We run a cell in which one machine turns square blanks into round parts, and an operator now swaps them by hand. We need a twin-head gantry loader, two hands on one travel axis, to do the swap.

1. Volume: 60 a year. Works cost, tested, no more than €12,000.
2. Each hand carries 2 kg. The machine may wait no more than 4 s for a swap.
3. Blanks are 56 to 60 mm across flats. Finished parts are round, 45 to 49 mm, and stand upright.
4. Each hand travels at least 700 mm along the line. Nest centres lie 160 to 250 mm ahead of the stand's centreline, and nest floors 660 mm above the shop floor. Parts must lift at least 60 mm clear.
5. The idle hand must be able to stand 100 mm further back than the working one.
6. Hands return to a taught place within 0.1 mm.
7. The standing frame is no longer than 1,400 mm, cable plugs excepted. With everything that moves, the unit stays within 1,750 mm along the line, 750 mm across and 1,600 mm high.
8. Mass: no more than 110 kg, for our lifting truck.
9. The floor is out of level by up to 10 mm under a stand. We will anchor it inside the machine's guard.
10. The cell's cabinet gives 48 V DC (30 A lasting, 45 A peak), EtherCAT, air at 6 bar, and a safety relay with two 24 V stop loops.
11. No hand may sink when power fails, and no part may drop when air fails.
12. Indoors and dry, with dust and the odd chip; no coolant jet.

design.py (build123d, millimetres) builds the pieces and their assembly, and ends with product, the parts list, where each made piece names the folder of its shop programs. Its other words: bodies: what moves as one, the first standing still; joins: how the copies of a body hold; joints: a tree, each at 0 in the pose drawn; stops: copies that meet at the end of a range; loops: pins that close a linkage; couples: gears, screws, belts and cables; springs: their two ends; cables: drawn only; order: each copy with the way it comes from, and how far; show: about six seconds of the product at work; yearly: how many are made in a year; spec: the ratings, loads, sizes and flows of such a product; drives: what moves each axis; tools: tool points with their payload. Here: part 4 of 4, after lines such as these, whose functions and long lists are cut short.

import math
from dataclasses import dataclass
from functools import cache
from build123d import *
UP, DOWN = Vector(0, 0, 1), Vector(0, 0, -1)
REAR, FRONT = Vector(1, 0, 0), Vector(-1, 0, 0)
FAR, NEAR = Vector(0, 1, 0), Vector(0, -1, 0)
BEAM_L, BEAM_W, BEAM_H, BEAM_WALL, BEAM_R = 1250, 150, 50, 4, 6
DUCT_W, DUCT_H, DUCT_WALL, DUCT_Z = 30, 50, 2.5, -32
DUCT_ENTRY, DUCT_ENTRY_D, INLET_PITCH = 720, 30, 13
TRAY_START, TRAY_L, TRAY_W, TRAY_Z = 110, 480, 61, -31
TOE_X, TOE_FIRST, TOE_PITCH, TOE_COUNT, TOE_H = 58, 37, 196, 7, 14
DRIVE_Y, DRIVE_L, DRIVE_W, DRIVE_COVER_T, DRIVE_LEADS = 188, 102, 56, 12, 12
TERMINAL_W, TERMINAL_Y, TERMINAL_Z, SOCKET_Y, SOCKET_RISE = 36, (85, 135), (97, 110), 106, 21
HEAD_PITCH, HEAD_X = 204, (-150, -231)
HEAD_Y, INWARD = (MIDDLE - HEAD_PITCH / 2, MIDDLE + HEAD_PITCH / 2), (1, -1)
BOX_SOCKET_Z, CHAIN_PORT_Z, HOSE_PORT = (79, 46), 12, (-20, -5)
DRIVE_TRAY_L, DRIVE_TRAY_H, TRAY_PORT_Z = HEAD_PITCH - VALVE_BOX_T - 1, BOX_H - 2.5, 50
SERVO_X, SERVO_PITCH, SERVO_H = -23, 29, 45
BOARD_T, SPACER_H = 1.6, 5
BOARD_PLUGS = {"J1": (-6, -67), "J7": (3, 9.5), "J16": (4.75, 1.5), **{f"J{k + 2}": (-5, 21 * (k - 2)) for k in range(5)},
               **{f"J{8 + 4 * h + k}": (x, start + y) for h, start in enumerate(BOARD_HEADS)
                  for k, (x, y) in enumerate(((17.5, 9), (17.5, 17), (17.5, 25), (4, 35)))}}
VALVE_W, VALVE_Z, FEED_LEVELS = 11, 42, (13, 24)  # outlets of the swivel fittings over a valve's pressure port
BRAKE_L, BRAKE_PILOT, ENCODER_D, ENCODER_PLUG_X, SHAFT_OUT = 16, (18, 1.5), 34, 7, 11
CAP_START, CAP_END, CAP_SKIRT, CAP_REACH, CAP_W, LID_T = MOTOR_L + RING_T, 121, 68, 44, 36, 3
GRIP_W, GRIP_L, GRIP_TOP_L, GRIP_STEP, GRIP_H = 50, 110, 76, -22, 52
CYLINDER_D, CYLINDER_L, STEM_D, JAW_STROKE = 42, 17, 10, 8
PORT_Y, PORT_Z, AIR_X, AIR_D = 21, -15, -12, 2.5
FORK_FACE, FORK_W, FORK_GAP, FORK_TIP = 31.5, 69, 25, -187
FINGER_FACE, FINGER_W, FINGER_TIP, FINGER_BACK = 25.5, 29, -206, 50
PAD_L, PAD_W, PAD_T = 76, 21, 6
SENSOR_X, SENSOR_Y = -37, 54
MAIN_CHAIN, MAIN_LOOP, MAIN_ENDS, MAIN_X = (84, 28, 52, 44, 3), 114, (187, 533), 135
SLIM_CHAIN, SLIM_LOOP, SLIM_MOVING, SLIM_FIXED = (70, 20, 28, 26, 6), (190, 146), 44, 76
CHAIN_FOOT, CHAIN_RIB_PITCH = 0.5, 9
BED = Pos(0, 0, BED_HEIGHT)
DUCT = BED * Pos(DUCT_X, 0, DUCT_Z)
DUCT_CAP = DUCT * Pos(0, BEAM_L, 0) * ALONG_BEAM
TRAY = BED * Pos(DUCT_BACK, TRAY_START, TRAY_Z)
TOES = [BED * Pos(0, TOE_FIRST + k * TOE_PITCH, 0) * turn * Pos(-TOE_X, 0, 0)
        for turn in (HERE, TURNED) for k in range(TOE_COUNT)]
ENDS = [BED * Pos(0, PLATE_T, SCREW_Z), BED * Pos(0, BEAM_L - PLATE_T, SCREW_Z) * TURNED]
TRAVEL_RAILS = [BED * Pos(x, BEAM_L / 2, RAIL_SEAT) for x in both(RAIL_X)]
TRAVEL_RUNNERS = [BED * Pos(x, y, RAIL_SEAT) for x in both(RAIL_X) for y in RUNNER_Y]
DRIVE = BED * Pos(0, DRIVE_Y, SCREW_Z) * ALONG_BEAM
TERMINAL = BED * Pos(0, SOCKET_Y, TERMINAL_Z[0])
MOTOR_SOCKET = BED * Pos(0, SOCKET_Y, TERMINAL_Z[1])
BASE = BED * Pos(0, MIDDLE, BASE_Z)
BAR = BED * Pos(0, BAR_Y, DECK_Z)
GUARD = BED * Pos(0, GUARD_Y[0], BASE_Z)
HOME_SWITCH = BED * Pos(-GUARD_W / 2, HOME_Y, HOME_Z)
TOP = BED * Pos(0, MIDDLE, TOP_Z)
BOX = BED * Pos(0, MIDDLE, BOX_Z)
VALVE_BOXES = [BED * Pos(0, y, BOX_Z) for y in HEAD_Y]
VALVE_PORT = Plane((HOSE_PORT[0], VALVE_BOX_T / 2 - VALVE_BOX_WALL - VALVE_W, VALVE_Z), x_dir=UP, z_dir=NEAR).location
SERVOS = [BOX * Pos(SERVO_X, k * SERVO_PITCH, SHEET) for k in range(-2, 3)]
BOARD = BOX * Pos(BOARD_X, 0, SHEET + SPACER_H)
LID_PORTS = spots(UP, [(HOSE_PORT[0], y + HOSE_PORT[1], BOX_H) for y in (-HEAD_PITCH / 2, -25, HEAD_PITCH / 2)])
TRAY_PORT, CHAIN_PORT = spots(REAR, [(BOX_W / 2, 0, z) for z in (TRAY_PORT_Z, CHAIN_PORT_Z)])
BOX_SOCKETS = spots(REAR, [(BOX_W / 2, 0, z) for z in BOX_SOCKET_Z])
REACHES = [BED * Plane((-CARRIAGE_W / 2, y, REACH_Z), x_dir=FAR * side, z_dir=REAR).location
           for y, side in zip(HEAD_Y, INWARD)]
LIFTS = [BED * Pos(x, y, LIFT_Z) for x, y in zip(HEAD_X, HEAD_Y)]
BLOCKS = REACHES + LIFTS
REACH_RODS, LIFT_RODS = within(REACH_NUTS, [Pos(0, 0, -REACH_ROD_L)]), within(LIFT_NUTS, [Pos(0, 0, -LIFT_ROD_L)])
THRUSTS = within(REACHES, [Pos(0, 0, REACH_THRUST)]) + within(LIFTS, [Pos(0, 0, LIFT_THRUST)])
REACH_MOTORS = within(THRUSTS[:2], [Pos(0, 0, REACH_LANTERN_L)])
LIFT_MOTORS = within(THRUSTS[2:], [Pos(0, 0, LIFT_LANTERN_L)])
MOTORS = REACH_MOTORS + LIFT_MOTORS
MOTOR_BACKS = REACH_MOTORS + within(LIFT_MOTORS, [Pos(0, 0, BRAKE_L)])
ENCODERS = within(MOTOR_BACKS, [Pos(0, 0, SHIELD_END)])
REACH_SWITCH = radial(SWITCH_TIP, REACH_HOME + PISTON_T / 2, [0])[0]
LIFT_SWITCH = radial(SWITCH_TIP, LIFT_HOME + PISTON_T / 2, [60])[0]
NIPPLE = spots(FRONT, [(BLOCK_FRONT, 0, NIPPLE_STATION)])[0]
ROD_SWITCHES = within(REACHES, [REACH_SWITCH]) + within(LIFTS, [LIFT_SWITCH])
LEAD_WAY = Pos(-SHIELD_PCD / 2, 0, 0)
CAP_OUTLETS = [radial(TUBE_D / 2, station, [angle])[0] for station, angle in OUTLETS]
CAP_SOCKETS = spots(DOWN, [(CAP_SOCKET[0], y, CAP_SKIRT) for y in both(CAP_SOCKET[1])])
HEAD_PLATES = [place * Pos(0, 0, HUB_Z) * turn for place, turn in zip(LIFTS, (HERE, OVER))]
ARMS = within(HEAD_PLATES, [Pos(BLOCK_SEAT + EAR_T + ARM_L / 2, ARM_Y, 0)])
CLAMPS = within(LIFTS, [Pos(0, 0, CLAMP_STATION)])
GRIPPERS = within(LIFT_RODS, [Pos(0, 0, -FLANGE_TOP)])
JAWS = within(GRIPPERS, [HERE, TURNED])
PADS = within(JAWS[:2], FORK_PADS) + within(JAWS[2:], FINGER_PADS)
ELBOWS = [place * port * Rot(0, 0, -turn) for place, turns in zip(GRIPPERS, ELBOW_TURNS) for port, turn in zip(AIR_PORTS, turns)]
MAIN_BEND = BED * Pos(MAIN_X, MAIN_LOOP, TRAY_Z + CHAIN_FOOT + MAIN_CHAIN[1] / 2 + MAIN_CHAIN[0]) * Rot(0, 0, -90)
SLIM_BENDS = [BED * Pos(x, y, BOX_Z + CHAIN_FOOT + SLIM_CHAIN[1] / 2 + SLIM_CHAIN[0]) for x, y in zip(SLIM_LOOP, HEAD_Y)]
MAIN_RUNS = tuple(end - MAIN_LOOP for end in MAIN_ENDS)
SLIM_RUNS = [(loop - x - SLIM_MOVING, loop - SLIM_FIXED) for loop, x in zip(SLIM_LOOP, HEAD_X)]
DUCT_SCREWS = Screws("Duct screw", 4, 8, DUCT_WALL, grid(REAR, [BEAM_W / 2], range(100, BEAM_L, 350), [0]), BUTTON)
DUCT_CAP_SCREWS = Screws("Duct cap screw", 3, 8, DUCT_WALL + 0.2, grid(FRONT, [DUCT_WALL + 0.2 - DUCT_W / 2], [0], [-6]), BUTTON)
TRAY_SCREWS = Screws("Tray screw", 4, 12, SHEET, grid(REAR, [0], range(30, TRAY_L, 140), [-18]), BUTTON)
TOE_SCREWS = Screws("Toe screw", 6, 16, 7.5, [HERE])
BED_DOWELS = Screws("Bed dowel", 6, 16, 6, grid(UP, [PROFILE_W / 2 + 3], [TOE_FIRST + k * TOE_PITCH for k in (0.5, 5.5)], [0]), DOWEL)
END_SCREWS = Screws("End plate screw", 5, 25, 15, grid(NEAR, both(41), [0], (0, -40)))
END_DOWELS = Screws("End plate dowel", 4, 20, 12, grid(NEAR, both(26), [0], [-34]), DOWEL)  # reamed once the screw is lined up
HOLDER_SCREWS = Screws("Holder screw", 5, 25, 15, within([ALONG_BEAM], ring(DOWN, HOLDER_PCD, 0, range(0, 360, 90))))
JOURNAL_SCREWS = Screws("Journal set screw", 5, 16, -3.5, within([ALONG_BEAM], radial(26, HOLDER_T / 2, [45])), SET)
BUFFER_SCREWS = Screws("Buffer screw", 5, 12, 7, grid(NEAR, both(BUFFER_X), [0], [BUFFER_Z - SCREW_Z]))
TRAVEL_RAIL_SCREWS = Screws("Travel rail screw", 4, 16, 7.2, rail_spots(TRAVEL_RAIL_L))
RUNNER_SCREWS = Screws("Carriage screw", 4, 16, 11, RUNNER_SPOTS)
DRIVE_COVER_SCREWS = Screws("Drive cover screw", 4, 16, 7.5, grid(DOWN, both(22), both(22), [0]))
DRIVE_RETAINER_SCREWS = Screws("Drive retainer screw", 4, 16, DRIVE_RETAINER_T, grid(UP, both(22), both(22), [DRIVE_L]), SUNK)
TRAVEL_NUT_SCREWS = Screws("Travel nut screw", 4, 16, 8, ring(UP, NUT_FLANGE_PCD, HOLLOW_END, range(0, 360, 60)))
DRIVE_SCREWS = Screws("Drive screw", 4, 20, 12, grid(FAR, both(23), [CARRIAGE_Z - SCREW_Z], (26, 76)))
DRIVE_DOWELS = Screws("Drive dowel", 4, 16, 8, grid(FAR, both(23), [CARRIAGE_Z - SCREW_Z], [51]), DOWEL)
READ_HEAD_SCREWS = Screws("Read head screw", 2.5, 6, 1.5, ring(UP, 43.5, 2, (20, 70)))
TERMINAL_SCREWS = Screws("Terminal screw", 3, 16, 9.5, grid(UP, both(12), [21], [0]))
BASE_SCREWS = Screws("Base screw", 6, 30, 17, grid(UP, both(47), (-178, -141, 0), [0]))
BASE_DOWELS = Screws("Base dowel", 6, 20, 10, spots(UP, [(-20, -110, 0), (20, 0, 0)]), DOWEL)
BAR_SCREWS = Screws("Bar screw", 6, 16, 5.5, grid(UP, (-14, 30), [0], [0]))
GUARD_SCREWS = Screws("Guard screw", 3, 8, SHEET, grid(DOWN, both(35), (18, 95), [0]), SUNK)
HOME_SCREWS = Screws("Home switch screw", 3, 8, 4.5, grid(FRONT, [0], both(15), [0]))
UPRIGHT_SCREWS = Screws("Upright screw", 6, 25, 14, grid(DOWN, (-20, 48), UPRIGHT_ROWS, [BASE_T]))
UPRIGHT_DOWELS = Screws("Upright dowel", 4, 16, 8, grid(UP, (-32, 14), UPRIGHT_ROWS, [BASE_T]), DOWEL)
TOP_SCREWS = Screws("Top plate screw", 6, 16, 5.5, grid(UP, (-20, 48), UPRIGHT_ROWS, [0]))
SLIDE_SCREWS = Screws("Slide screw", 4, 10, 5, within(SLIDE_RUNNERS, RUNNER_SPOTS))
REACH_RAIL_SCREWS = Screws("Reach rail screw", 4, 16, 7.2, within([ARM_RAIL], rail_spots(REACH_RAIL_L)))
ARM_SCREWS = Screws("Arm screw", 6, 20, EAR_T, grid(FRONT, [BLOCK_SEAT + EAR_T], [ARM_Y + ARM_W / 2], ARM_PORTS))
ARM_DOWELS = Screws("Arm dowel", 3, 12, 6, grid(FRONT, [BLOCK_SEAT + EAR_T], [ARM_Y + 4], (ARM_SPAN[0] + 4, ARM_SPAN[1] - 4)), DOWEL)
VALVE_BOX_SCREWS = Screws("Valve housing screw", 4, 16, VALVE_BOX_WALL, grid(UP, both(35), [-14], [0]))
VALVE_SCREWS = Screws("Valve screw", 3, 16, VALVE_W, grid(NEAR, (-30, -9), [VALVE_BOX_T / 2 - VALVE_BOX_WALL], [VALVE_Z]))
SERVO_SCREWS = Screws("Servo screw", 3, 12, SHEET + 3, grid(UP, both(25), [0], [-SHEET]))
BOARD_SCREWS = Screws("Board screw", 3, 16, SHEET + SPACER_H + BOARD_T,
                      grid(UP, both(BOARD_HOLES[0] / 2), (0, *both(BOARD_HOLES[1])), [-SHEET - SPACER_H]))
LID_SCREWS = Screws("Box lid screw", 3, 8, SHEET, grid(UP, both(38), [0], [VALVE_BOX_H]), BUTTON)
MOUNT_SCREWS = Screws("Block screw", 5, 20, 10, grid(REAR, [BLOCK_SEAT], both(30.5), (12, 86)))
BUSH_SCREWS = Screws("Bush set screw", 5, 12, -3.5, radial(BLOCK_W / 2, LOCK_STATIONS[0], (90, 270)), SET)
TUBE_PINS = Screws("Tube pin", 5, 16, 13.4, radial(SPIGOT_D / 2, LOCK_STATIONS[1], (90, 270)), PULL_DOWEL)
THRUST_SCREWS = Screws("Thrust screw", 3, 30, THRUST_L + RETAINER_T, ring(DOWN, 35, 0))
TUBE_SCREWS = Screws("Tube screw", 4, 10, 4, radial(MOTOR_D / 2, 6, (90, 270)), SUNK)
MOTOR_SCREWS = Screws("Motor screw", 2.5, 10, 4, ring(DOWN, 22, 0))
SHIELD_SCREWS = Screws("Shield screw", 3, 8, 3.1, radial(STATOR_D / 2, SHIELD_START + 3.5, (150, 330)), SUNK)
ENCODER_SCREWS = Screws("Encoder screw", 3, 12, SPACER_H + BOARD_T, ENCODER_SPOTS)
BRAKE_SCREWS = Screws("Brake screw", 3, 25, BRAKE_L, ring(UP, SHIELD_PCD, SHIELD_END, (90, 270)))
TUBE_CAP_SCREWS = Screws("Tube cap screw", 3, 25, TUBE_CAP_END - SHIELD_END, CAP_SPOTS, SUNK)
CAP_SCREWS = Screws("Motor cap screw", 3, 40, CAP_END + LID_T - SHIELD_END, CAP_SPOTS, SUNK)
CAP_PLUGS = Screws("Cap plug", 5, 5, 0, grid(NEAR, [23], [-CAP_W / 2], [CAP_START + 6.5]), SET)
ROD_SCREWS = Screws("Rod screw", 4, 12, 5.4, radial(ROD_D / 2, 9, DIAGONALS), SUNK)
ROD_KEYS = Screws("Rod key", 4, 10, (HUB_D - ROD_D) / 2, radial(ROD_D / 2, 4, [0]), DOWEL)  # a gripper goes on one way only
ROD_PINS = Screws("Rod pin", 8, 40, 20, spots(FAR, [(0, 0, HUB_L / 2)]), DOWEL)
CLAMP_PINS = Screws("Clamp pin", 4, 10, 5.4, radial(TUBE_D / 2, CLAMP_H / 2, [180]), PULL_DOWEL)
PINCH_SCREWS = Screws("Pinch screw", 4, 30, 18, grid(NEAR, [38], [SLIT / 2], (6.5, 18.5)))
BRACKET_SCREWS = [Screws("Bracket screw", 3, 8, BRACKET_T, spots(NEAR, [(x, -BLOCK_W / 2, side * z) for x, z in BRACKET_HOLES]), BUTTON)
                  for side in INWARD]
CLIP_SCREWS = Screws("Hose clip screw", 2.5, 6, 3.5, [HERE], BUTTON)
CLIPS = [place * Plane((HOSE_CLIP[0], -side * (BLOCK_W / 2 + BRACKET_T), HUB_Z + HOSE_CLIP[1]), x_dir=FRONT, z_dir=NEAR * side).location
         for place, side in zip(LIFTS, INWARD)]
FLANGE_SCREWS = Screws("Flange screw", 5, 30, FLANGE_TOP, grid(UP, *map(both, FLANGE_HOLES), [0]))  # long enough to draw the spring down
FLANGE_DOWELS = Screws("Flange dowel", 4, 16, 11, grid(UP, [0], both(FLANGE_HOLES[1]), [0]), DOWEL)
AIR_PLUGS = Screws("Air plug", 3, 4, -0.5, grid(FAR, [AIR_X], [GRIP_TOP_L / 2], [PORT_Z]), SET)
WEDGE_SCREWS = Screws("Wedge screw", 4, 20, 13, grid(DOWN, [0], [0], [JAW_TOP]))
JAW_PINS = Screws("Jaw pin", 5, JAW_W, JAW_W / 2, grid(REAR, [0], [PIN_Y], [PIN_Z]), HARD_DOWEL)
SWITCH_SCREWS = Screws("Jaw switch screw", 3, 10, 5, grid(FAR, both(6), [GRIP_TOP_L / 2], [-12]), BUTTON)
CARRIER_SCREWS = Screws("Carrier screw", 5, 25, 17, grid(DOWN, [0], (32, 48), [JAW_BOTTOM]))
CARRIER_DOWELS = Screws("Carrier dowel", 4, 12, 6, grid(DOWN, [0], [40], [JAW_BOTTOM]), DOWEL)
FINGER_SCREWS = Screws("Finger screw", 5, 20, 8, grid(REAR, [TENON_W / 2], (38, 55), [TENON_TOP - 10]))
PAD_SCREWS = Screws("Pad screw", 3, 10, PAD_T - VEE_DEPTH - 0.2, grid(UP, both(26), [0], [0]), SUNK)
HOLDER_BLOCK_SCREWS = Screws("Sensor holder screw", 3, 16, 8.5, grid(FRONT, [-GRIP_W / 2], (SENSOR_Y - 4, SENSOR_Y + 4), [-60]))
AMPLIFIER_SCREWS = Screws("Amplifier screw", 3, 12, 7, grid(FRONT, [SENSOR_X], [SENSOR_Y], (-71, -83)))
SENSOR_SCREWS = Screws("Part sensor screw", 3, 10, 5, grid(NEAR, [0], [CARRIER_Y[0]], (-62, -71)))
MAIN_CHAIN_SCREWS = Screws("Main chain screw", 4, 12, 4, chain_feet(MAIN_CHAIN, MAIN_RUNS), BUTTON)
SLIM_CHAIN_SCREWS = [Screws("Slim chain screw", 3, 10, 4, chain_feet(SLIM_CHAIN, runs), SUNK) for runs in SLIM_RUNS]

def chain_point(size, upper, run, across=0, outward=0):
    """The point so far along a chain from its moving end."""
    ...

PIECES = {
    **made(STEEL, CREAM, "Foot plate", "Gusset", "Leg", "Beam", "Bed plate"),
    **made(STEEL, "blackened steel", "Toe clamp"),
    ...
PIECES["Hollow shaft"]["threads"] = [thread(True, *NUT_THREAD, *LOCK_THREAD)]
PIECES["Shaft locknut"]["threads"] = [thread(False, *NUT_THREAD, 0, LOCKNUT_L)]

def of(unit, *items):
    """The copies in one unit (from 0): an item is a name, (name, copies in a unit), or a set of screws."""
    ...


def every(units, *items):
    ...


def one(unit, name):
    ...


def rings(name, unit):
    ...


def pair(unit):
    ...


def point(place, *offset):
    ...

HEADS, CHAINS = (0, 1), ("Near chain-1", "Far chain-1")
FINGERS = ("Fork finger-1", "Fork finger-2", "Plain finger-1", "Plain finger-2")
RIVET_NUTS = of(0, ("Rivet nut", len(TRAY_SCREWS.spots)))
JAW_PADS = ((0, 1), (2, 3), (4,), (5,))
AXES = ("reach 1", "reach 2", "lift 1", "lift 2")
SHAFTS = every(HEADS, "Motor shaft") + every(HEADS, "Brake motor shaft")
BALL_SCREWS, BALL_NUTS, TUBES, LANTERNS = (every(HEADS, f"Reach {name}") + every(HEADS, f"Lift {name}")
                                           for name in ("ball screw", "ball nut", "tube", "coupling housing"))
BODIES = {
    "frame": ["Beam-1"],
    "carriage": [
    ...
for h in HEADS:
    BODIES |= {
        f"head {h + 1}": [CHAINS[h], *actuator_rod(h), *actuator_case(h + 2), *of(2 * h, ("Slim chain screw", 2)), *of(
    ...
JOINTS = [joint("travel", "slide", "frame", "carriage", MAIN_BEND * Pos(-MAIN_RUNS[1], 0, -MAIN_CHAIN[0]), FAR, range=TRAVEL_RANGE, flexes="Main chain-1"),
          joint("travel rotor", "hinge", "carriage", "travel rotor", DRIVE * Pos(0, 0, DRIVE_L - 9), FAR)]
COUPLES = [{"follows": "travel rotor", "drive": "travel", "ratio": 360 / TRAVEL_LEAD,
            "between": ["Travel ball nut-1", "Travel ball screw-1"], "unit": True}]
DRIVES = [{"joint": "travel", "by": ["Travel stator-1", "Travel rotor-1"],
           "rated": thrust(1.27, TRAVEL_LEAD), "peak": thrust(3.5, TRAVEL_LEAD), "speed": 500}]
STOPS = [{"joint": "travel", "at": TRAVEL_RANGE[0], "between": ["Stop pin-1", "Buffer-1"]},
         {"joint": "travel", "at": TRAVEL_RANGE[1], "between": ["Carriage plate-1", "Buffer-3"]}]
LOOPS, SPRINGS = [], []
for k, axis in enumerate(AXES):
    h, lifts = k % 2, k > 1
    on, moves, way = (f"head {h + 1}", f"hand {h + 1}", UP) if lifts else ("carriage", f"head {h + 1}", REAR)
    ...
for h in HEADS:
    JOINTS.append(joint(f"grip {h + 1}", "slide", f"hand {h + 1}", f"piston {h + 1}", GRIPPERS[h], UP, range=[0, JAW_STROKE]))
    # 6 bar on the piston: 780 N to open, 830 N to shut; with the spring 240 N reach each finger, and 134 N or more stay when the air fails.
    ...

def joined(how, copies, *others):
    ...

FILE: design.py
# The frame is MAG welded, the bed plate by stitches along both edges; it is faced before the legs go on.
# Stators, rotors and magnets are bonded, as frameless motors are.
JOINS = [
    *joined("weld", ["Bed plate-1", "Leg-1", "Leg-2"], "Beam-1"), *[[*of(k, "Leg", "Foot plate"), "weld"] for k in (0, 1)],
    *[join for k in (0, 1) for join in joined("weld", of(k, ("Gusset", 4)), *of(k, "Leg", "Foot plate"))],
    *joined("press", of(0, BED_DOWELS), "Bed plate-1"),
    *joined("press", every((0, 1), END_DOWELS), "Travel profile-1"), *joined("press", of(0, DRIVE_DOWELS), "Drive housing-1"),
    *joined("press", of(0, BASE_DOWELS, ("Stop pin", 2)), "Carriage plate-1"), *joined("press", of(0, UPRIGHT_DOWELS), "Base plate-1"),
    *joined("press", of(0, "Tail bearing inner ring", ("Nut bearing inner ring", 2)), "Hollow shaft-1"),
    *joined("crimp", RIVET_NUTS, "Cable duct-1"), *joined("press", of(0, ("Clinch nut", 2)), "Screw guard-1"),
    ["Travel stator-1", "Drive housing-1", "glue"],
    *joined("glue", ["Travel rotor-1", "Encoder ring-1"], "Hollow shaft-1"), ["Home magnet-1", "Travel profile-1", "glue"],
]
for k in range(4):
    JOINS += [*joined("press", of(k, ("Motor bearing inner ring", 2)), SHAFTS[k]), *joined("glue", of(k, "Rotor", "Encoder magnet"), SHAFTS[k]),
              *joined("clamp", of(k, "Coupling"), SHAFTS[k], BALL_SCREWS[k]), [*of(k, "Stator", "Motor housing"), "glue"],
              [*of(k, "Nut bumper", "Bearing retainer"), "glue"], [*of(k, "Rod bumper", "Guide piston"), "glue"],
              *joined("press", of(k, JAW_PINS, CARRIER_DOWELS), one(k, "Base jaw")), [*of(k, "Jaw magnet", "Base jaw"), "glue"],
              [one(2 * k + 1, "Motor bearing outer ring"), one(k, "End shield"), "glue"], [*of(k, "Lead grommet", "End shield"), "press"],
              *joined("press", of(k, "Wiper", TUBE_PINS), one(k, "Guide block"))]
for h in HEADS:
    JOINS += [[*of(h, "Tube clamp", "Lift tube"), "clamp"], [*of(h, "Port grommet", "Valve housing"), "press"],
              *joined("press", of(h, "Lead bush", "Cable bush"), one(h, "Tube cap"))]
    for pins, piece in ((FLANGE_DOWELS, "Gripper housing"), (ROD_KEYS, "Tool flange"), (ROD_PINS, "Head plate"), (ARM_DOWELS, "Guide arm"),
                        (CLAMP_PINS, "Tube clamp")):
        JOINS += joined("press", of(h, pins), one(h, piece))


# ---------------------------------------------------------------- order of assembly
def put(copies, way=None, travel=60):
    step = {"put": [copies] if isinstance(copies, str) else copies}
    return step if way is None else step | {"from": [round(v, 4) for v in way], "travel": travel}


def drive_in(screws, places, units=None):
    """Steps that put in the screws of these units, one step for each direction."""
    ways = {}
    for unit in range(len(places)) if units is None else units:
        for copy, spot in zip(of(unit, screws), screws.spots):
            ways.setdefault(tuple(round(v, 4) + 0 for v in Plane(places[unit] * spot).z_dir), []).append(copy)
    return [put(copies, way, screws.length + 12) for way, copies in ways.items()]


def group(name, *steps):
    return {"group": name, "steps": list(steps)}


def actuator_steps(k):
    """The groups that make one rod actuator, from its motor to its guide block."""
    axis, h, lifts = AXES[k], k % 2, k > 1
    back = UP if lifts else REAR
    if lifts:
        brake = [put(of(h, "Brake", "Brake hub"), back), *drive_in(BRAKE_SCREWS, LIFT_MOTORS, [h])]
        rod, guide = of(h, "Spline rod", "Spline bush")  # the bush's balls are caged
        cap = [put(of(h, "Tube clamp"), -back, 400), *drive_in(CLAMP_PINS, CLAMPS, [h]), *drive_in(PINCH_SCREWS, CLAMPS, [h]),
               put(of(h, "Motor cap"), back), put(of(h, ("Socket", 2)), -back, 20), put(of(h, "Cap lid"), back),
               *drive_in(CAP_SCREWS, LIFT_MOTORS, [h]), *drive_in(CAP_PLUGS, LIFT_MOTORS, [h])]
    else:
        brake = []
        rod, guide = of(h, "Reach rod", "Rod sleeve")
        cap = [put(of(h, "Tube cap"), back), *drive_in(TUBE_CAP_SCREWS, REACH_MOTORS, [h]),
               *[put(bush, Plane(MOTORS[k] * outlet).z_dir, 20) for bush, outlet in zip(of(h, "Lead bush", "Cable bush"), CAP_OUTLETS)]]
    # The rod is tightened on its ball nut before the tube hides the nut's flats.
    return [
        group(f"{axis} shaft", put(SHAFTS[k]), put(of(k, "Rotor"), back, 110), put(of(k, "Encoder magnet"), back)),
        group(f"{axis} motor", put(of(k, "Motor housing")), put(of(k, "Wave washer"), back, 100), put(rings("Motor", 2 * k), back, 100),
              put(of(k, "Stator"), back, 100), put(f"@{axis} shaft", back, 120), put(rings("Motor", 2 * k + 1), back),
              put(of(k, "End shield"), back), *drive_in(SHIELD_SCREWS, MOTORS, [k]), put(of(k, "Lead grommet"), back), *brake,
              put(of(k, ("Encoder spacer", 2)), back), put(of(k, "Encoder board"), back), *drive_in(ENCODER_SCREWS, MOTOR_BACKS, [k]),
              put(of(k, "Coupling"), -back), put(LANTERNS[k], -back), put(of(k, MOTOR_SCREWS), -back, 110)),
        group(f"{axis} thrust bearing", put(of(k, "Bearing housing")), put(rings("Thrust", 2 * k + 1), -back), put(rings("Thrust", 2 * k), -back),
              put(of(k, "Bearing retainer"), -back), put(of(k, "Nut bumper"), -back)),
        group(axis, put([BALL_SCREWS[k], BALL_NUTS[k]]), put(f"@{axis} thrust bearing", back, 130), put(of(k, "Bearing spacer"), back, 110),
              put(of(k, "Thrust nut"), back, 110), put(f"@{axis} motor", back, 110), put(of(k, THRUST_SCREWS), -back, 250),
              put(of(k, "Guide piston"), -back, 200), put(of(k, "Rod bumper"), -back, 200), put(rod, -back, 220), put(TUBES[k], -back, 540),
              *drive_in(TUBE_SCREWS, THRUSTS, [k]), *cap,
              *[put(copy, Plane(ROD_SWITCHES[k]).z_dir, 20) for copy in of(k, "Home switch", "Switch locknut")], put(guide, -back, 240),
              put(of(k, "Guide block"), -back, 300), put(of(k, "Wiper"), -back, 200), *drive_in(BUSH_SCREWS, BLOCKS, [k]),
              *drive_in(TUBE_PINS, BLOCKS, [k]), put(of(k, "Grease nipple"), Plane(BLOCKS[k] * NIPPLE).z_dir, 20)),
    ]


def slide_steps(h):
    """A reach actuator and its guide arm on their upright."""
    inward = FAR * INWARD[h]
    return [*actuator_steps(h),
            group(f"arm {h + 1}", put(of(h, "Guide arm")), put(of(h, ARM_DOWELS), FRONT), put(of(h, "Reach rail"), -inward),
                  *drive_in(REACH_RAIL_SCREWS, ARMS, [h])),
            group(f"slide {h + 1}", put(of(h, "Upright")), put(of(h, ("Reach runner", 2)), inward), *drive_in(SLIDE_SCREWS, REACHES, [h]),
                  put(f"@reach {h + 1}", -inward), put(of(h, MOUNT_SCREWS), inward), put(f"@arm {h + 1}", FRONT, 320))]


def gripper_steps(h):
    sides = list(zip(pair(h), (FAR, NEAR)))
    carriers = (f"@sensing carrier {h + 1}", one(2 * h + 1, "Jaw carrier"))
    fingers = [step for (j, way), carrier in zip(sides, carriers) for step in (
        *drive_in(CARRIER_DOWELS, JAWS, [j]), put(carrier, DOWN), put(of(j, CARRIER_SCREWS), DOWN), put(f"@finger {j + 1}", DOWN),
        *drive_in(FINGER_SCREWS, JAWS, [j]), put(of(j, "Jaw switch"), way), *drive_in(SWITCH_SCREWS, JAWS, [j]))]
    return [
        *[group(f"finger {j + 1}", put(FINGERS[j]), put(every(JAW_PADS[j], "Finger pad"), -way), *drive_in(PAD_SCREWS, PADS, JAW_PADS[j]))
          for j, way in sides],
        group(f"jaws {h + 1}", put(of(h, "Wedge")), *[put(of(j, "Base jaw"), way) for j, way in sides], *drive_in(JAW_PINS, JAWS, pair(h)),
              put(every(pair(h), "Jaw magnet"), UP)),
        group(f"sensing carrier {h + 1}", put(of(2 * h, "Jaw carrier")), put(of(h, "Part sensor"), NEAR), *drive_in(SENSOR_SCREWS, GRIPPERS, [h])),
        group(f"piston {h + 1}", put(of(h, "Gripper piston")), put(of(h, "Piston O-ring"), UP)),
        group(f"gripper {h + 1}", put(of(h, "Gripper housing")), put(of(h, "Stem seal"), UP), *drive_in(AIR_PLUGS, GRIPPERS, [h]),
              put(f"@jaws {h + 1}", FAR, 130), put(f"@piston {h + 1}", UP), *drive_in(WEDGE_SCREWS, GRIPPERS, [h]),
              *drive_in(FLANGE_DOWELS, GRIPPERS, [h]), put(of(2 * h, "Cylinder gasket"), UP), put(of(h, "Cylinder cover"), UP),
              put(of(h, "Closing spring"), UP), put(of(2 * h + 1, "Cylinder gasket"), UP), put(of(h, "Tool flange"), UP),
              *drive_in(FLANGE_SCREWS, GRIPPERS, [h]), *drive_in(ROD_KEYS, LIFT_RODS, [h]),
              put(of(h, ("Air elbow", 2), "Gripper nipple"), FRONT), *fingers,
              put(of(h, "Sensor holder"), FRONT), *drive_in(HOLDER_BLOCK_SCREWS, GRIPPERS, [h]), put(of(h, "Sensor amplifier"), FRONT),
              *drive_in(AMPLIFIER_SCREWS, GRIPPERS, [h])),
    ]


def head_steps(h):
    outward = NEAR * INWARD[h]
    return [*actuator_steps(h + 2), *gripper_steps(h),
            group(f"head {h + 1}", put(f"@lift {h + 1}"), put(of(h, "Head plate"), REAR), *drive_in(MOUNT_SCREWS, BLOCKS, [h + 2]),
                  put(f"@gripper {h + 1}", DOWN), *drive_in(ROD_SCREWS, LIFT_RODS, [h]), put(of(h, "Hose bracket"), outward),
                  *drive_in(BRACKET_SCREWS[h], HEAD_PLATES, [h]), put(of(h, "Hose clip"), outward), *drive_in(CLIP_SCREWS, CLIPS, [h])),
            put(f"@head {h + 1}", FRONT), put(of(h, ARM_SCREWS), FRONT), put(of(h, ROD_PINS), UP)]


ORDER = [
    group("bed", put("Beam-1"), put("Bed plate-1", UP)),
    put(of(0, ("Foot plate", 2))), put(of(0, ("Leg", 2)), UP), put(of(0, ("Gusset", 8)), UP), put("@bed", UP),
    put(of(0, ("Jack locknut", 4)), UP), put(of(0, ("Jack screw", 4)), UP), *drive_in(BED_DOWELS, [BED]),
    group("duct cap", put("Duct cap-1"), put(["Supply socket-1", "Supply socket-2", "Air inlet-1"], FAR), put("Air inlet-2", NEAR)),
    put("Cable duct-1", REAR), put(of(0, DUCT_SCREWS), REAR), put("Duct grommet-1", REAR), put("@duct cap", FAR),
    *drive_in(DUCT_CAP_SCREWS, [DUCT_CAP]), put(RIVET_NUTS, REAR), put("Chain tray-1", REAR), *drive_in(TRAY_SCREWS, [TRAY]),
    put("Travel profile-1", UP), put(of(0, ("Toe clamp", TOE_COUNT)), FRONT), put(of(1, ("Toe clamp", TOE_COUNT)), REAR),
    *drive_in(TOE_SCREWS, TOES), *drive_in(END_DOWELS, ENDS), put("Home magnet-1", FRONT),
    put(of(0, ("Travel rail", 2)), UP), *drive_in(TRAVEL_RAIL_SCREWS, TRAVEL_RAILS), put(of(0, ("Travel runner", 4)), NEAR, 420),
    group("hollow shaft", put("Hollow shaft-1"), put("Drive retainer-1", NEAR, 130), put(rings("Nut", 1), NEAR, 120),
          put(rings("Nut", 0), NEAR, 120), put("Shaft locknut-1", NEAR, 110), put("Travel rotor-1", NEAR, 100)),
    group("drive cover", put("Drive cover-1"), put(rings("Tail", 0), FAR), put("Encoder read head-1", FAR), *drive_in(READ_HEAD_SCREWS, [DRIVE])),
    group("travel drive", put("Drive housing-1"), put("Travel stator-1", NEAR, 100), put("@hollow shaft", FAR, 130),
          *drive_in(DRIVE_RETAINER_SCREWS, [DRIVE]), put("Encoder ring-1", NEAR), put("@drive cover", NEAR), *drive_in(DRIVE_COVER_SCREWS, [DRIVE]),
          *drive_in(DRIVE_DOWELS, [DRIVE]), put(["Travel ball screw-1", "Travel ball nut-1"], FAR, 340), *drive_in(TRAVEL_NUT_SCREWS, [DRIVE]),
          put("Screw holder-1", NEAR), put("Screw holder-2", FAR), *drive_in(JOURNAL_SCREWS, ENDS, [0]),
          put("Screw washer-1", NEAR), put("Screw locknut-1", NEAR)),
    put("@travel drive", UP, 100), put("End plate-1", NEAR), put("End plate-2", FAR), *drive_in(END_SCREWS, ENDS), *drive_in(HOLDER_SCREWS, ENDS),
    put("Screw washer-2", FAR), put("Screw locknut-2", FAR), *drive_in(JOURNAL_SCREWS, ENDS, [1]), put("Grease nipple-5", FAR),
    put(of(0, ("Buffer", 2)), UP), put(of(1, ("Buffer", 2)), UP), *drive_in(BUFFER_SCREWS, ENDS),
    group("carriage plate", put("Carriage plate-1"), put(of(0, ("Stop pin", 2)), NEAR), *drive_in(BASE_DOWELS, [BASE])),
    put("@carriage plate", UP), *drive_in(RUNNER_SCREWS, TRAVEL_RUNNERS), *drive_in(DRIVE_SCREWS, [DRIVE]),
    put("Socket mount-1", UP), *drive_in(TERMINAL_SCREWS, [TERMINAL]), put("Motor socket-1", UP),
    *slide_steps(0), *slide_steps(1),
    group("guard", put("Screw guard-1"), put(of(0, ("Clinch nut", 2)), REAR, 20)),
    group("cross slides", put("Base plate-1"), put(of(0, UPRIGHT_DOWELS), UP), put("@slide 1", UP), put("@slide 2", UP),
          *drive_in(UPRIGHT_SCREWS, [BASE]), put("@guard", DOWN), *drive_in(GUARD_SCREWS, [GUARD]), put("Travel home switch-1", FRONT),
          *drive_in(HOME_SCREWS, [HOME_SWITCH])),
    put("@cross slides", UP), put(of(0, BASE_SCREWS), UP, 130), put("Chain bar-1", UP), *drive_in(BAR_SCREWS, [BAR]),
    put("Top plate-1", UP), *drive_in(TOP_SCREWS, [TOP]), *head_steps(1), *head_steps(0),
    put("Drive tray-1", UP), put(of(0, ("Servo drive", 5)), UP, 100), put(every(range(5), SERVO_SCREWS), UP, 100),
    put(of(0, ("Board spacer", 6)), UP, 100), put("Power board-1", UP, 100), put(of(0, BOARD_SCREWS), UP, 100), put("Tray grommet-1", REAR),
    *[group(f"valve {h + 1}", put(of(h, "Valve housing")), put(of(h, "Valve"), NEAR), put(of(h, VALVE_SCREWS), NEAR),
            put(("Air tee-1", "Valve elbow-1")[h], NEAR),
            put([one(h + 4, "Socket"), *of(h, "Cable gland", "Port grommet")], REAR)) for h in HEADS],
    put("@valve 1", UP, 100), put("@valve 2", UP, 100), put(every(HEADS, VALVE_BOX_SCREWS), UP, 110),
    put("Box lid-1", UP, 100), *drive_in(LID_SCREWS, VALVE_BOXES), put(of(0, ("Lid grommet", 3)), UP, 20),
    {"put": ["Main chain-1"], "in_place": "opened"}, *drive_in(MAIN_CHAIN_SCREWS, [MAIN_BEND]), put(of(0, ("Main chain nut", 2)), DOWN, 20),
    *[step for h in HEADS for step in ({"put": [CHAINS[h]], "in_place": "opened"}, put(of(h, SLIM_CHAIN_SCREWS[h]), UP, 45))],
    put(of(0, ("Plug", 4)), DOWN, 15), put(of(2, ("Plug", 2)), REAR, 15), put("Motor plug-1", NEAR, 30),
]


# ---------------------------------------------------------------- cables and hoses
# 48 V from the cabinet's supply and 32 A breaker, 30 A and 45 A peak: Supply socket-2, duct, main chain, Socket-5, J1 of the power board,
#   fuses F1 to F5, J2 to J6, the five servo drives. The travel draws 9.3 A, 15 A at peak (10 and 28 A in its motor), each other axis
#   2.3 and 7 A (3 and 9 A): 19 A in all. Starting all five at once would draw 43 A, so the travel starts 0.1 s ahead: 37 A at peak.
#   Nothing on the robot switches this rail; it comes up with the supply's soft start, and braking energy goes back to the cabinet's shunt.
# 24 V, 2 x 0.6 A, from U1 and U2 on the power board, one for each head: its brake, valve, sensors and one stop loop draw 0.37 A.
#   J11 and J15 feed the sensor terminals of drives 2 and 4; two-core links go on to those of drives 1, 3 and 5.
# 5 V, 0.1 A, from each servo drive to the encoder of its motor, which answers by RS-422.
# EtherCAT: Supply socket-1, main chain, Cable gland-1, straight to drive 1 and on from drive to drive.
# Stop, two channels at 24 V: F8 and F9 (0.5 A), J7, four cores of the bus cable, the delayed contacts of the cabinet's safety relay,
#   J7, J16, both STO inputs of every drive. The drives compare the channels and lock out if they differ.
#   The button first has the drives brake under power (the travel within 8 mm); 0.2 s later the loops open, which takes the torque off
#   and closes the brakes that they feed. If the mains fail, the drives brake by shorting their motors. The valves stay as they are.
# Drive 3: travel motor and ring encoder, by the M23 plug. Drives 1 and 5: reach motors and encoders, through the tube caps.
# Drives 2 and 4: lift motors and encoders, by the slim chains and the M12 plugs; brakes on Q1 and Q4, valves on Q2, Q3, Q5 and Q6.
# Home switches go to an input of their own drive; jaw switches and the part sensors' amplifiers to the inputs of the lift drives.
# Air, 6 bar, watched by the cabinet's pressure switch: inlet in the duct cap, main chain, the tee on the near valve, the elbow on
#   the far one, two hoses in each slim chain, elbows of the grippers.
def via(body, place, *points):
    return [(body, (place * Pos(*p)).position) for p in points]


def cable(d, *stretches, finish="black rubber"):
    """A cable through the stretches; at each point it runs between its neighbours."""
    way = [stop for stretch in stretches for stop in stretch]
    legs = [b[1] - a[1] for a, b in zip(way, way[1:])]
    runs = [(a + b).normalized() for a, b in zip(legs[:1] + legs, legs + legs[-1:])]
    return {"d": d, "finish": finish, "through": [[body, [round(v, 2) for v in at], [round(v, 3) for v in run]] for (body, at), run in zip(way, runs)]}


def lane(size, runs, place, moving, fixed, across, outward):
    """A way through an energy chain, from its moving end."""
    bend, upper = math.pi * size[0], runs[0]
    stations = [30, *([upper / 2, 0.8 * upper] if upper > 100 else []), *(upper + k * bend / 6 for k in range(7))]
    return (via(moving, place, *(chain_point(size, upper, run, across, outward) for run in stations))
            + via(fixed, place, chain_point(size, upper, sum(runs) + bend - 20, across, outward)))


def main_lane(across):
    return lane(MAIN_CHAIN, MAIN_RUNS, MAIN_BEND, "carriage", "frame", across, 0)[::-1]


def slim_lane(h, across, outward):
    """From a head into its valve housing."""
    return lane(SLIM_CHAIN, SLIM_RUNS[h], SLIM_BENDS[h], f"head {h + 1}", "carriage", across, outward) + via(
        "carriage", VALVE_BOXES[h], (64, 0.6 * across, CHAIN_PORT_Z - outward), (44, 0.6 * across, CHAIN_PORT_Z - outward + 1))


def supply(z, across, x=0, start=-4):
    """From the duct cap along the duct and through the main chain."""
    level = TRAY_Z + CHAIN_FOOT + MAIN_CHAIN[1] / 2
    return (via("frame", DUCT, (x, BEAM_L - start, z), (x, BEAM_L - 60, z), (-2, DUCT_ENTRY + 110, 0.55 * z), (-2, DUCT_ENTRY + 50, 0.55 * z),
                (DUCT_W / 2, DUCT_ENTRY, 0.55 * z), (DUCT_W + across / 3, DUCT_ENTRY - 20, 0.5 * z + 2))
            + via("frame", BED, (MAIN_X + across, TRAY_START + TRAY_L + 20, level)) + main_lane(across))


def on_carriage(*points):
    return via("carriage", BED, *points)


def to_drive(k, plug, *points):
    """By points in the box to a plug on top of servo drive k."""
    return via("carriage", BOX, *points) + via("carriage", SERVOS[k], (13 * plug + 6, -3, SERVO_H + 19), (13 * plug, -3, SERVO_H + 5))

def to_board(name, *points):
    x, y = BOARD_PLUGS[name]
    return via("carriage", BOX, *points) + via("carriage", BOARD, (x, y, 14), (x, y, BOARD_T))


def inside(h, z):
    """Box points from the chain port of a valve housing toward the drives."""
    return [(30, -INWARD[h] * (HEAD_PITCH / 2 - 10), z - 6), (27, -INWARD[h] * (HEAD_PITCH / 2 - 26), z + 3)]


def hand_loop(h, shift, *points):
    """From a gripper in a free loop, 25 or more longer than the whole stroke needs, to the hose clip, and up into the slim chain."""
    # The loops swing out along the beam, so that they clear it with the reaches drawn right in.
    side, (dx, dy) = -INWARD[h], shift
    loop = (((32, 104, 0), (16, 74, 34), (-2, 53, 63)), ((-24, 96, -55), (-24, 86, 20), (-14, 58, 66)))[h]
    bow = (((3, 44, 175), (17, 41, 232)), ((-22, 46, 135), (-43, 44, 190), (-22, 42, 240)))[h]
    way = [*loop, (-7, 47.5, 92), (-7, 47.5, 110), *bow, (20, 36, 266), (42, 14, 276)]
    return via(f"hand {h + 1}", GRIPPERS[h], *points) + via(f"head {h + 1}", LIFTS[h], *[(x + dx, side * (y + dy), z) for x, y, z in way])


def to_valve(h):
    """From a grommet in the lid down to the fitting on a valve."""
    return via("carriage", BOX * LID_PORTS[2 * h], (0, 0, 4), (0, 0, -12)) + via("carriage", VALVE_BOXES[h] * VALVE_PORT, (7, 0, FEED_LEVELS[0]))


def motor_lead(body, k):
    """From a stator through end shield and encoder board, and in a bend across the board."""
    x = LEAD_WAY.position.X
    return via(body, MOTORS[k], (x, 0, 72)) + via(body, ENCODERS[k], (x, 0, 0), (x, 0, 4), (x + 2.6, 0, 10.2), (x + 9, -0.5, 12.7))


GREY, GLAND = "#b4b4ac plastic", VALVE_BOXES[0] * BOX_SOCKETS[1]
ENCODER_PLUG = (ENCODER_PLUG_X + 2, 0, SPACER_H + BOARD_T + 2)
CABLES = [
    cable(8, supply(INLET_PITCH, -5), on_carriage((134, 196, 166), (141, 218, 198), (142, 228, 250), (136, 243, 288), (128, 253, 299)),
          via("carriage", VALVE_BOXES[0] * BOX_SOCKETS[0], (0, 0, 60)), finish=GREY),
    cable(7, via("carriage", VALVE_BOXES[0] * BOX_SOCKETS[0], (0, 0, 2), (0, 0, -14)), to_board("J1", (30, -94, 68), (28, -78, 55))),
    cable(7, supply(-INLET_PITCH, -16), on_carriage((114, 194, 166), (103, 216, 196), (98, 228, 236), (86, 248, 263)),
          via("carriage", GLAND, (0, 0, 12), (0, 0, -6)), finish=GREY),
    cable(4, via("carriage", GLAND, (0, 0, -6), (0, 0, -12)), to_drive(0, 0, (28, -92, 53), (20, -76, 66), (2, -64, 75))),  # its bus pairs
    cable(3, via("carriage", GLAND, (0, 0, -6), (0, 0, -10)), to_board("J7", (38, -92, 46), (38, -74, 44), (36, -10, 40))),  # its stop loops
    cable(6, supply(0, 10, -4, 16), on_carriage((148, 196, 166), (152, 219, 198), (150, 229, 255), (118, 238, 308), (55, 246, 336), (0, 250, 334)),
          to_valve(0)),
    cable(6, via("carriage", VALVE_BOXES[0] * VALVE_PORT, (0, -7, FEED_LEVELS[1]), (0, -22, FEED_LEVELS[1])),
          via("carriage", VALVE_BOXES[0], (16, -10, 42), (22, 6, 42), (22, 26, 46), (8, 52, 58), (-12, 72, 70)),
          via("carriage", BOX * LID_PORTS[1], (0, 0, -3), (0, 0, 3)), via("carriage", BOX, (-20, 0, 108), (-20, 72, 110)), to_valve(1)),
    cable(8, via("carriage", MOTOR_SOCKET, (0, -90, SOCKET_RISE), (1, -104, SOCKET_RISE)),
          on_carriage((30, -24, 138), (62, 8, 144), (78, 70, 150), (84, 160, 150), (85, 205, 168), (85, 216, 225),
                      (92, 236, 274), (104, 300, 282), (92, 350, 273)),
          via("carriage", BOX * TRAY_PORT, (0, 0, 6), (0, 0, -8)), to_drive(2, 1, (20, -3, 66))),
    cable(6, via("carriage", MOTOR_SOCKET, (1, 0, 2), (1, 1, -8), (1, 16, -17), (1, 74, -15)),
          via("carriage", DRIVE, (-1, 28, DRIVE_LEADS), (-1, 21.5, 18))),
    cable(2, via("carriage", MOTOR_SOCKET, (-3.5, 0, 2), (-3.5, 1, -8), (-3.5, 16, -18), (-3.5, 78, -16)),
          via("carriage", DRIVE, (3.3, 28, DRIVE_LEADS), (5, 21.5, 11), (12, 19, 7), (15.5, 15.5, 3.5))),
    cable(3, via("carriage", HOME_SWITCH, (-4, -21, 0), (-6, -36, 3)),
          on_carriage((-63, 534, 108), (-62, 526, 130), (-48, 520, 135), (20, 510, 133), (78, 502, 150),
                      (90, 496, 215), (88, 484, 252), (86, 400, 266)),
          via("carriage", BOX, (66, 7.5, TRAY_PORT_Z + 1), (48, 7, TRAY_PORT_Z + 1)), to_drive(2, 0, (10, 4, 72))),
    *[cable(5.5 if k == 2 else 4, to_board(f"J{k + 2}")[::-1], to_drive(k, 1, (12, (k - 2) * SERVO_PITCH - 3, 58))) for k in range(5)],
    *[cable(d, to_drive(k, plug)[::-1], to_drive(k + 1, plug)) for k in range(4) for d, plug in ((4, 0), (3, -1))],  # bus; torque off
    cable(3, to_board("J16")[::-1], to_drive(0, -1, (30, -20, 56), (4, -54, 78))),
    *[cable(2, to_drive(a, -1)[::-1], to_drive(b, -1, (SERVO_X - 4, ((a + b) / 2 - 2) * SERVO_PITCH - 3, 74)))
      for a, b in ((1, 0), (1, 2), (3, 4))],  # 24 V for the home switches of travel and reaches
]
for h in HEADS:
    head, side, reach_drive, lift_drive = f"head {h + 1}", -INWARD[h], 4 * h, 1 + 2 * h
    reach_y, lift_y = ((k - 2) * SERVO_PITCH - 3 for k in (reach_drive, lift_drive))
    for plug, d, across in ((0, 5, -6), (1, 4, 6)):  # motor with brake; encoder
        CABLES.append(cable(d, via(head, LIFT_MOTORS[h] * CAP_SOCKETS[plug], (0, 0, 60), (0, 0, 68)),
                            via(head, LIFTS[h], (28, 12 + across / 2, 312), (40, across + 4, 279)), slim_lane(h, across, 3),
                            to_drive(lift_drive, -plug, *inside(h, 26 + 5 * plug), (14, lift_y, 64))))
    starts = (motor_lead("carriage", h), via("carriage", ENCODERS[h], ENCODER_PLUG))
    for plug, (outlet, start, y, z) in enumerate(zip(CAP_OUTLETS, starts, (2.4, 6), (-6.6, -3.7))):  # reach motor; its encoder
        shift = 5 * plug * side
        CABLES.append(cable(3 + plug, start, via("carriage", REACH_MOTORS[h] * outlet, (0, 0, -8), (0, 0, 0), (0, 0, 11), (-18, 0, 25)),
                            via("carriage", REACH_MOTORS[h], (36, shift - 24 * side, 30)),
                            via("carriage", REACHES[h], (36, shift - 28 * side, 200), (56, shift - 60 * side, 160)),
                            via("carriage", BOX, (76, (y + 4) * side, TRAY_PORT_Z + z), (50, y * side, TRAY_PORT_Z + z)),
                            to_drive(reach_drive, -plug, (16, 0.7 * reach_y, 60 + 5 * plug))))
    hoses = (([(-30, -52, -16), (-4, -76, -12), (20, -95, -6)], [(-46, -20, -21), (-34, -58, -22), (-5, -84, -19), (22, -100, -11)]),
             ([(-46, 18, -10), (-40, 80, 6)], [(-37, 54, -14), (-32, 84, 4)]))[h]
    for port, shift in enumerate(((-2.2, 1), (2.2, 1))):
        CABLES.append(cable(4, via(f"hand {h + 1}", ELBOWS[2 * h + port], (6, 0, 9), (17, 0, 9)), hand_loop(h, shift, *hoses[port]),
                            slim_lane(h, side * (7 - 4.5 * port), -3),
                            via("carriage", VALVE_BOXES[h], (0, 12, 15), (-14 - 12 * port, 13.5, 24), (-15 - 12 * port, 13.5, 32))))
    leads = ([(22, -47, -14), (30, -68, -27), (33, -101, -22), (36, -117, 12)], [(-26, 50, -12), (-30, 84, 0)])[h]
    CABLES += [
        cable(3, hand_loop(h, (0, -2.5), (-14 * side, 40.5 * side, -12), *leads), slim_lane(h, -2 * side, -3),
              to_drive(lift_drive, 0, *inside(h, 36), (14, lift_y, 68))),
        cable(3, via(f"hand {h + 1}", GRIPPERS[h], (14, 40.5, -8), (26, 40.5, -8), (29, 30, -8), (29, -30, -8), (26, -40.5, -8), (14, -40.5, -8))),
        cable(3, via(f"jaw {2 * h + 1}", GRIPPERS[h], (SENSOR_X - 5, SENSOR_Y + 8, -70), (SENSOR_X - 2, SENSOR_Y + 17, -60)),
              via(f"hand {h + 1}", GRIPPERS[h], (-22, 62, -30), (-21, 44, -15), (-14, 40.5, -14))),
        cable(3, via(f"jaw {2 * h + 1}", GRIPPERS[h], (-8, 11, -66), (-24, 11, -69), (-38, 24, -75), (SENSOR_X - 5, SENSOR_Y - 8, -77))),
        cable(3, via(head, LIFTS[h] * LIFT_SWITCH, (0, 0, 16), (3, 0, 25)), via(head, LIFTS[h], (30, 40, 215), (36, 30, 262), (48, 10, 274)),
              slim_lane(h, -6 * side, -3), to_drive(lift_drive, 0, *inside(h, 40), (14, lift_y, 71))),
        cable(3, via("carriage", REACHES[h] * REACH_SWITCH, (0, 0, 16)),
              via("carriage", REACHES[h], (44, -8 * side, 183), (46, -34 * side, 176), (62, -70 * side, 150)),
              via("carriage", BOX, (74, 8 * side, TRAY_PORT_Z + 4), (50, 2 * side, TRAY_PORT_Z + 6)), to_drive(reach_drive, -1, (16, 0.7 * reach_y, 70))),
        *[cable(2, via("carriage", VALVE_BOXES[h], (14, 14, z), (22, 12, z)), to_board(f"J{plug + 4 * h}", inside(h, z - 6)[1]))
          for plug, z in ((9, 52), (10, 37))],
        cable(2, to_board(f"J{8 + 4 * h}")[::-1], to_drive(lift_drive, 0, (18, lift_y, 60))),
        cable(2, to_board(f"J{11 + 4 * h}")[::-1], to_drive(lift_drive, -1, (18, lift_y + 4, 66))),
        cable(3, motor_lead(head, h + 2), via(head, LIFT_MOTORS[h], (23, -6, 117.5), (33, -8.5, 106), (33, -8.5, CAP_SKIRT - 2))),
        cable(2, via(head, LIFT_MOTORS[h], (15.5, -5.5, 99), (24, -7, 99), (30, -9, 91), (30.5, -9, CAP_SKIRT - 2))),
        cable(3, via(head, ENCODERS[h + 2], ENCODER_PLUG), via(head, LIFT_MOTORS[h], (23, 4, 113.5), (33, 8.5, 102), (33, 8.5, CAP_SKIRT - 2))),
    ]

# It stands on its feet; at work it is anchored, inside the guard of the machine that it loads.
product = {
    "name": "Twin-head gantry loader",
    "yearly": 60,
    "pieces": PIECES,
    "bodies": BODIES,
    "joins": JOINS,
    "joints": JOINTS,
    "stops": STOPS,
    "loops": LOOPS,
    "springs": SPRINGS,
    "couples": COUPLES,
    "drives": DRIVES,
    "tools": [{"on": one(h, "Gripper housing"), "at": point(GRIPPERS[h], 0, 0, tip + PAD_L / 2), "payload_kg": 2}
              for h, tip in zip(HEADS, (FORK_TIP, FINGER_TIP))],
    "cables": CABLES,
    "order": ORDER,
    # The near hand picks a blank; at the machine the far hand takes the finished part, and the near hand loads in its place.
    "show": [
        {"move": {"reach 1": -80, "grip 1": JAW_STROKE, "lift 2": 80, "grip 2": JAW_STROKE}, "seconds": 0.6},
        {"move": {"lift 1": -80}, "seconds": 0.5},
        {"move": {"grip 1": 0}, "seconds": 0.2},
        {"move": {"lift 1": 10}, "seconds": 0.5},
        {"move": {"travel": HEAD_PITCH, "reach 1": 0, "reach 2": -40}, "seconds": 0.7},
        {"move": {"lift 2": -15}, "seconds": 0.5},
        {"move": {"grip 2": 0}, "seconds": 0.2},
        {"move": {"lift 2": 80}, "seconds": 0.5},
        {"move": {"travel": 2 * HEAD_PITCH, "reach 1": -120, "reach 2": 80}, "seconds": 0.7},
        {"move": {"lift 1": -80}, "seconds": 0.5},
        {"move": {"grip 1": JAW_STROKE}, "seconds": 0.2},
        {"move": {"lift 1": 0}, "seconds": 0.4},
        {"move": {"travel": 0, "reach 1": 0, "reach 2": 0, "lift 2": 0, "grip 1": 0}, "seconds": 1.1},
    ],
    "spec": {
        "grams": 85000,
        "volts": 48,
        "watts": 920,
        "flows": [{"of": "air", "bar": 6, "in": point(place, 5 - GRIP_W / 2, y, PORT_Z), "out": point(place, 0, CYLINDER_D / 2 - 1.3, z), "bore": 2}
                  for place in GRIPPERS for y, z in ((-PORT_Y, -4), (PORT_Y, 0.75 - CYLINDER_L))],
    },
}
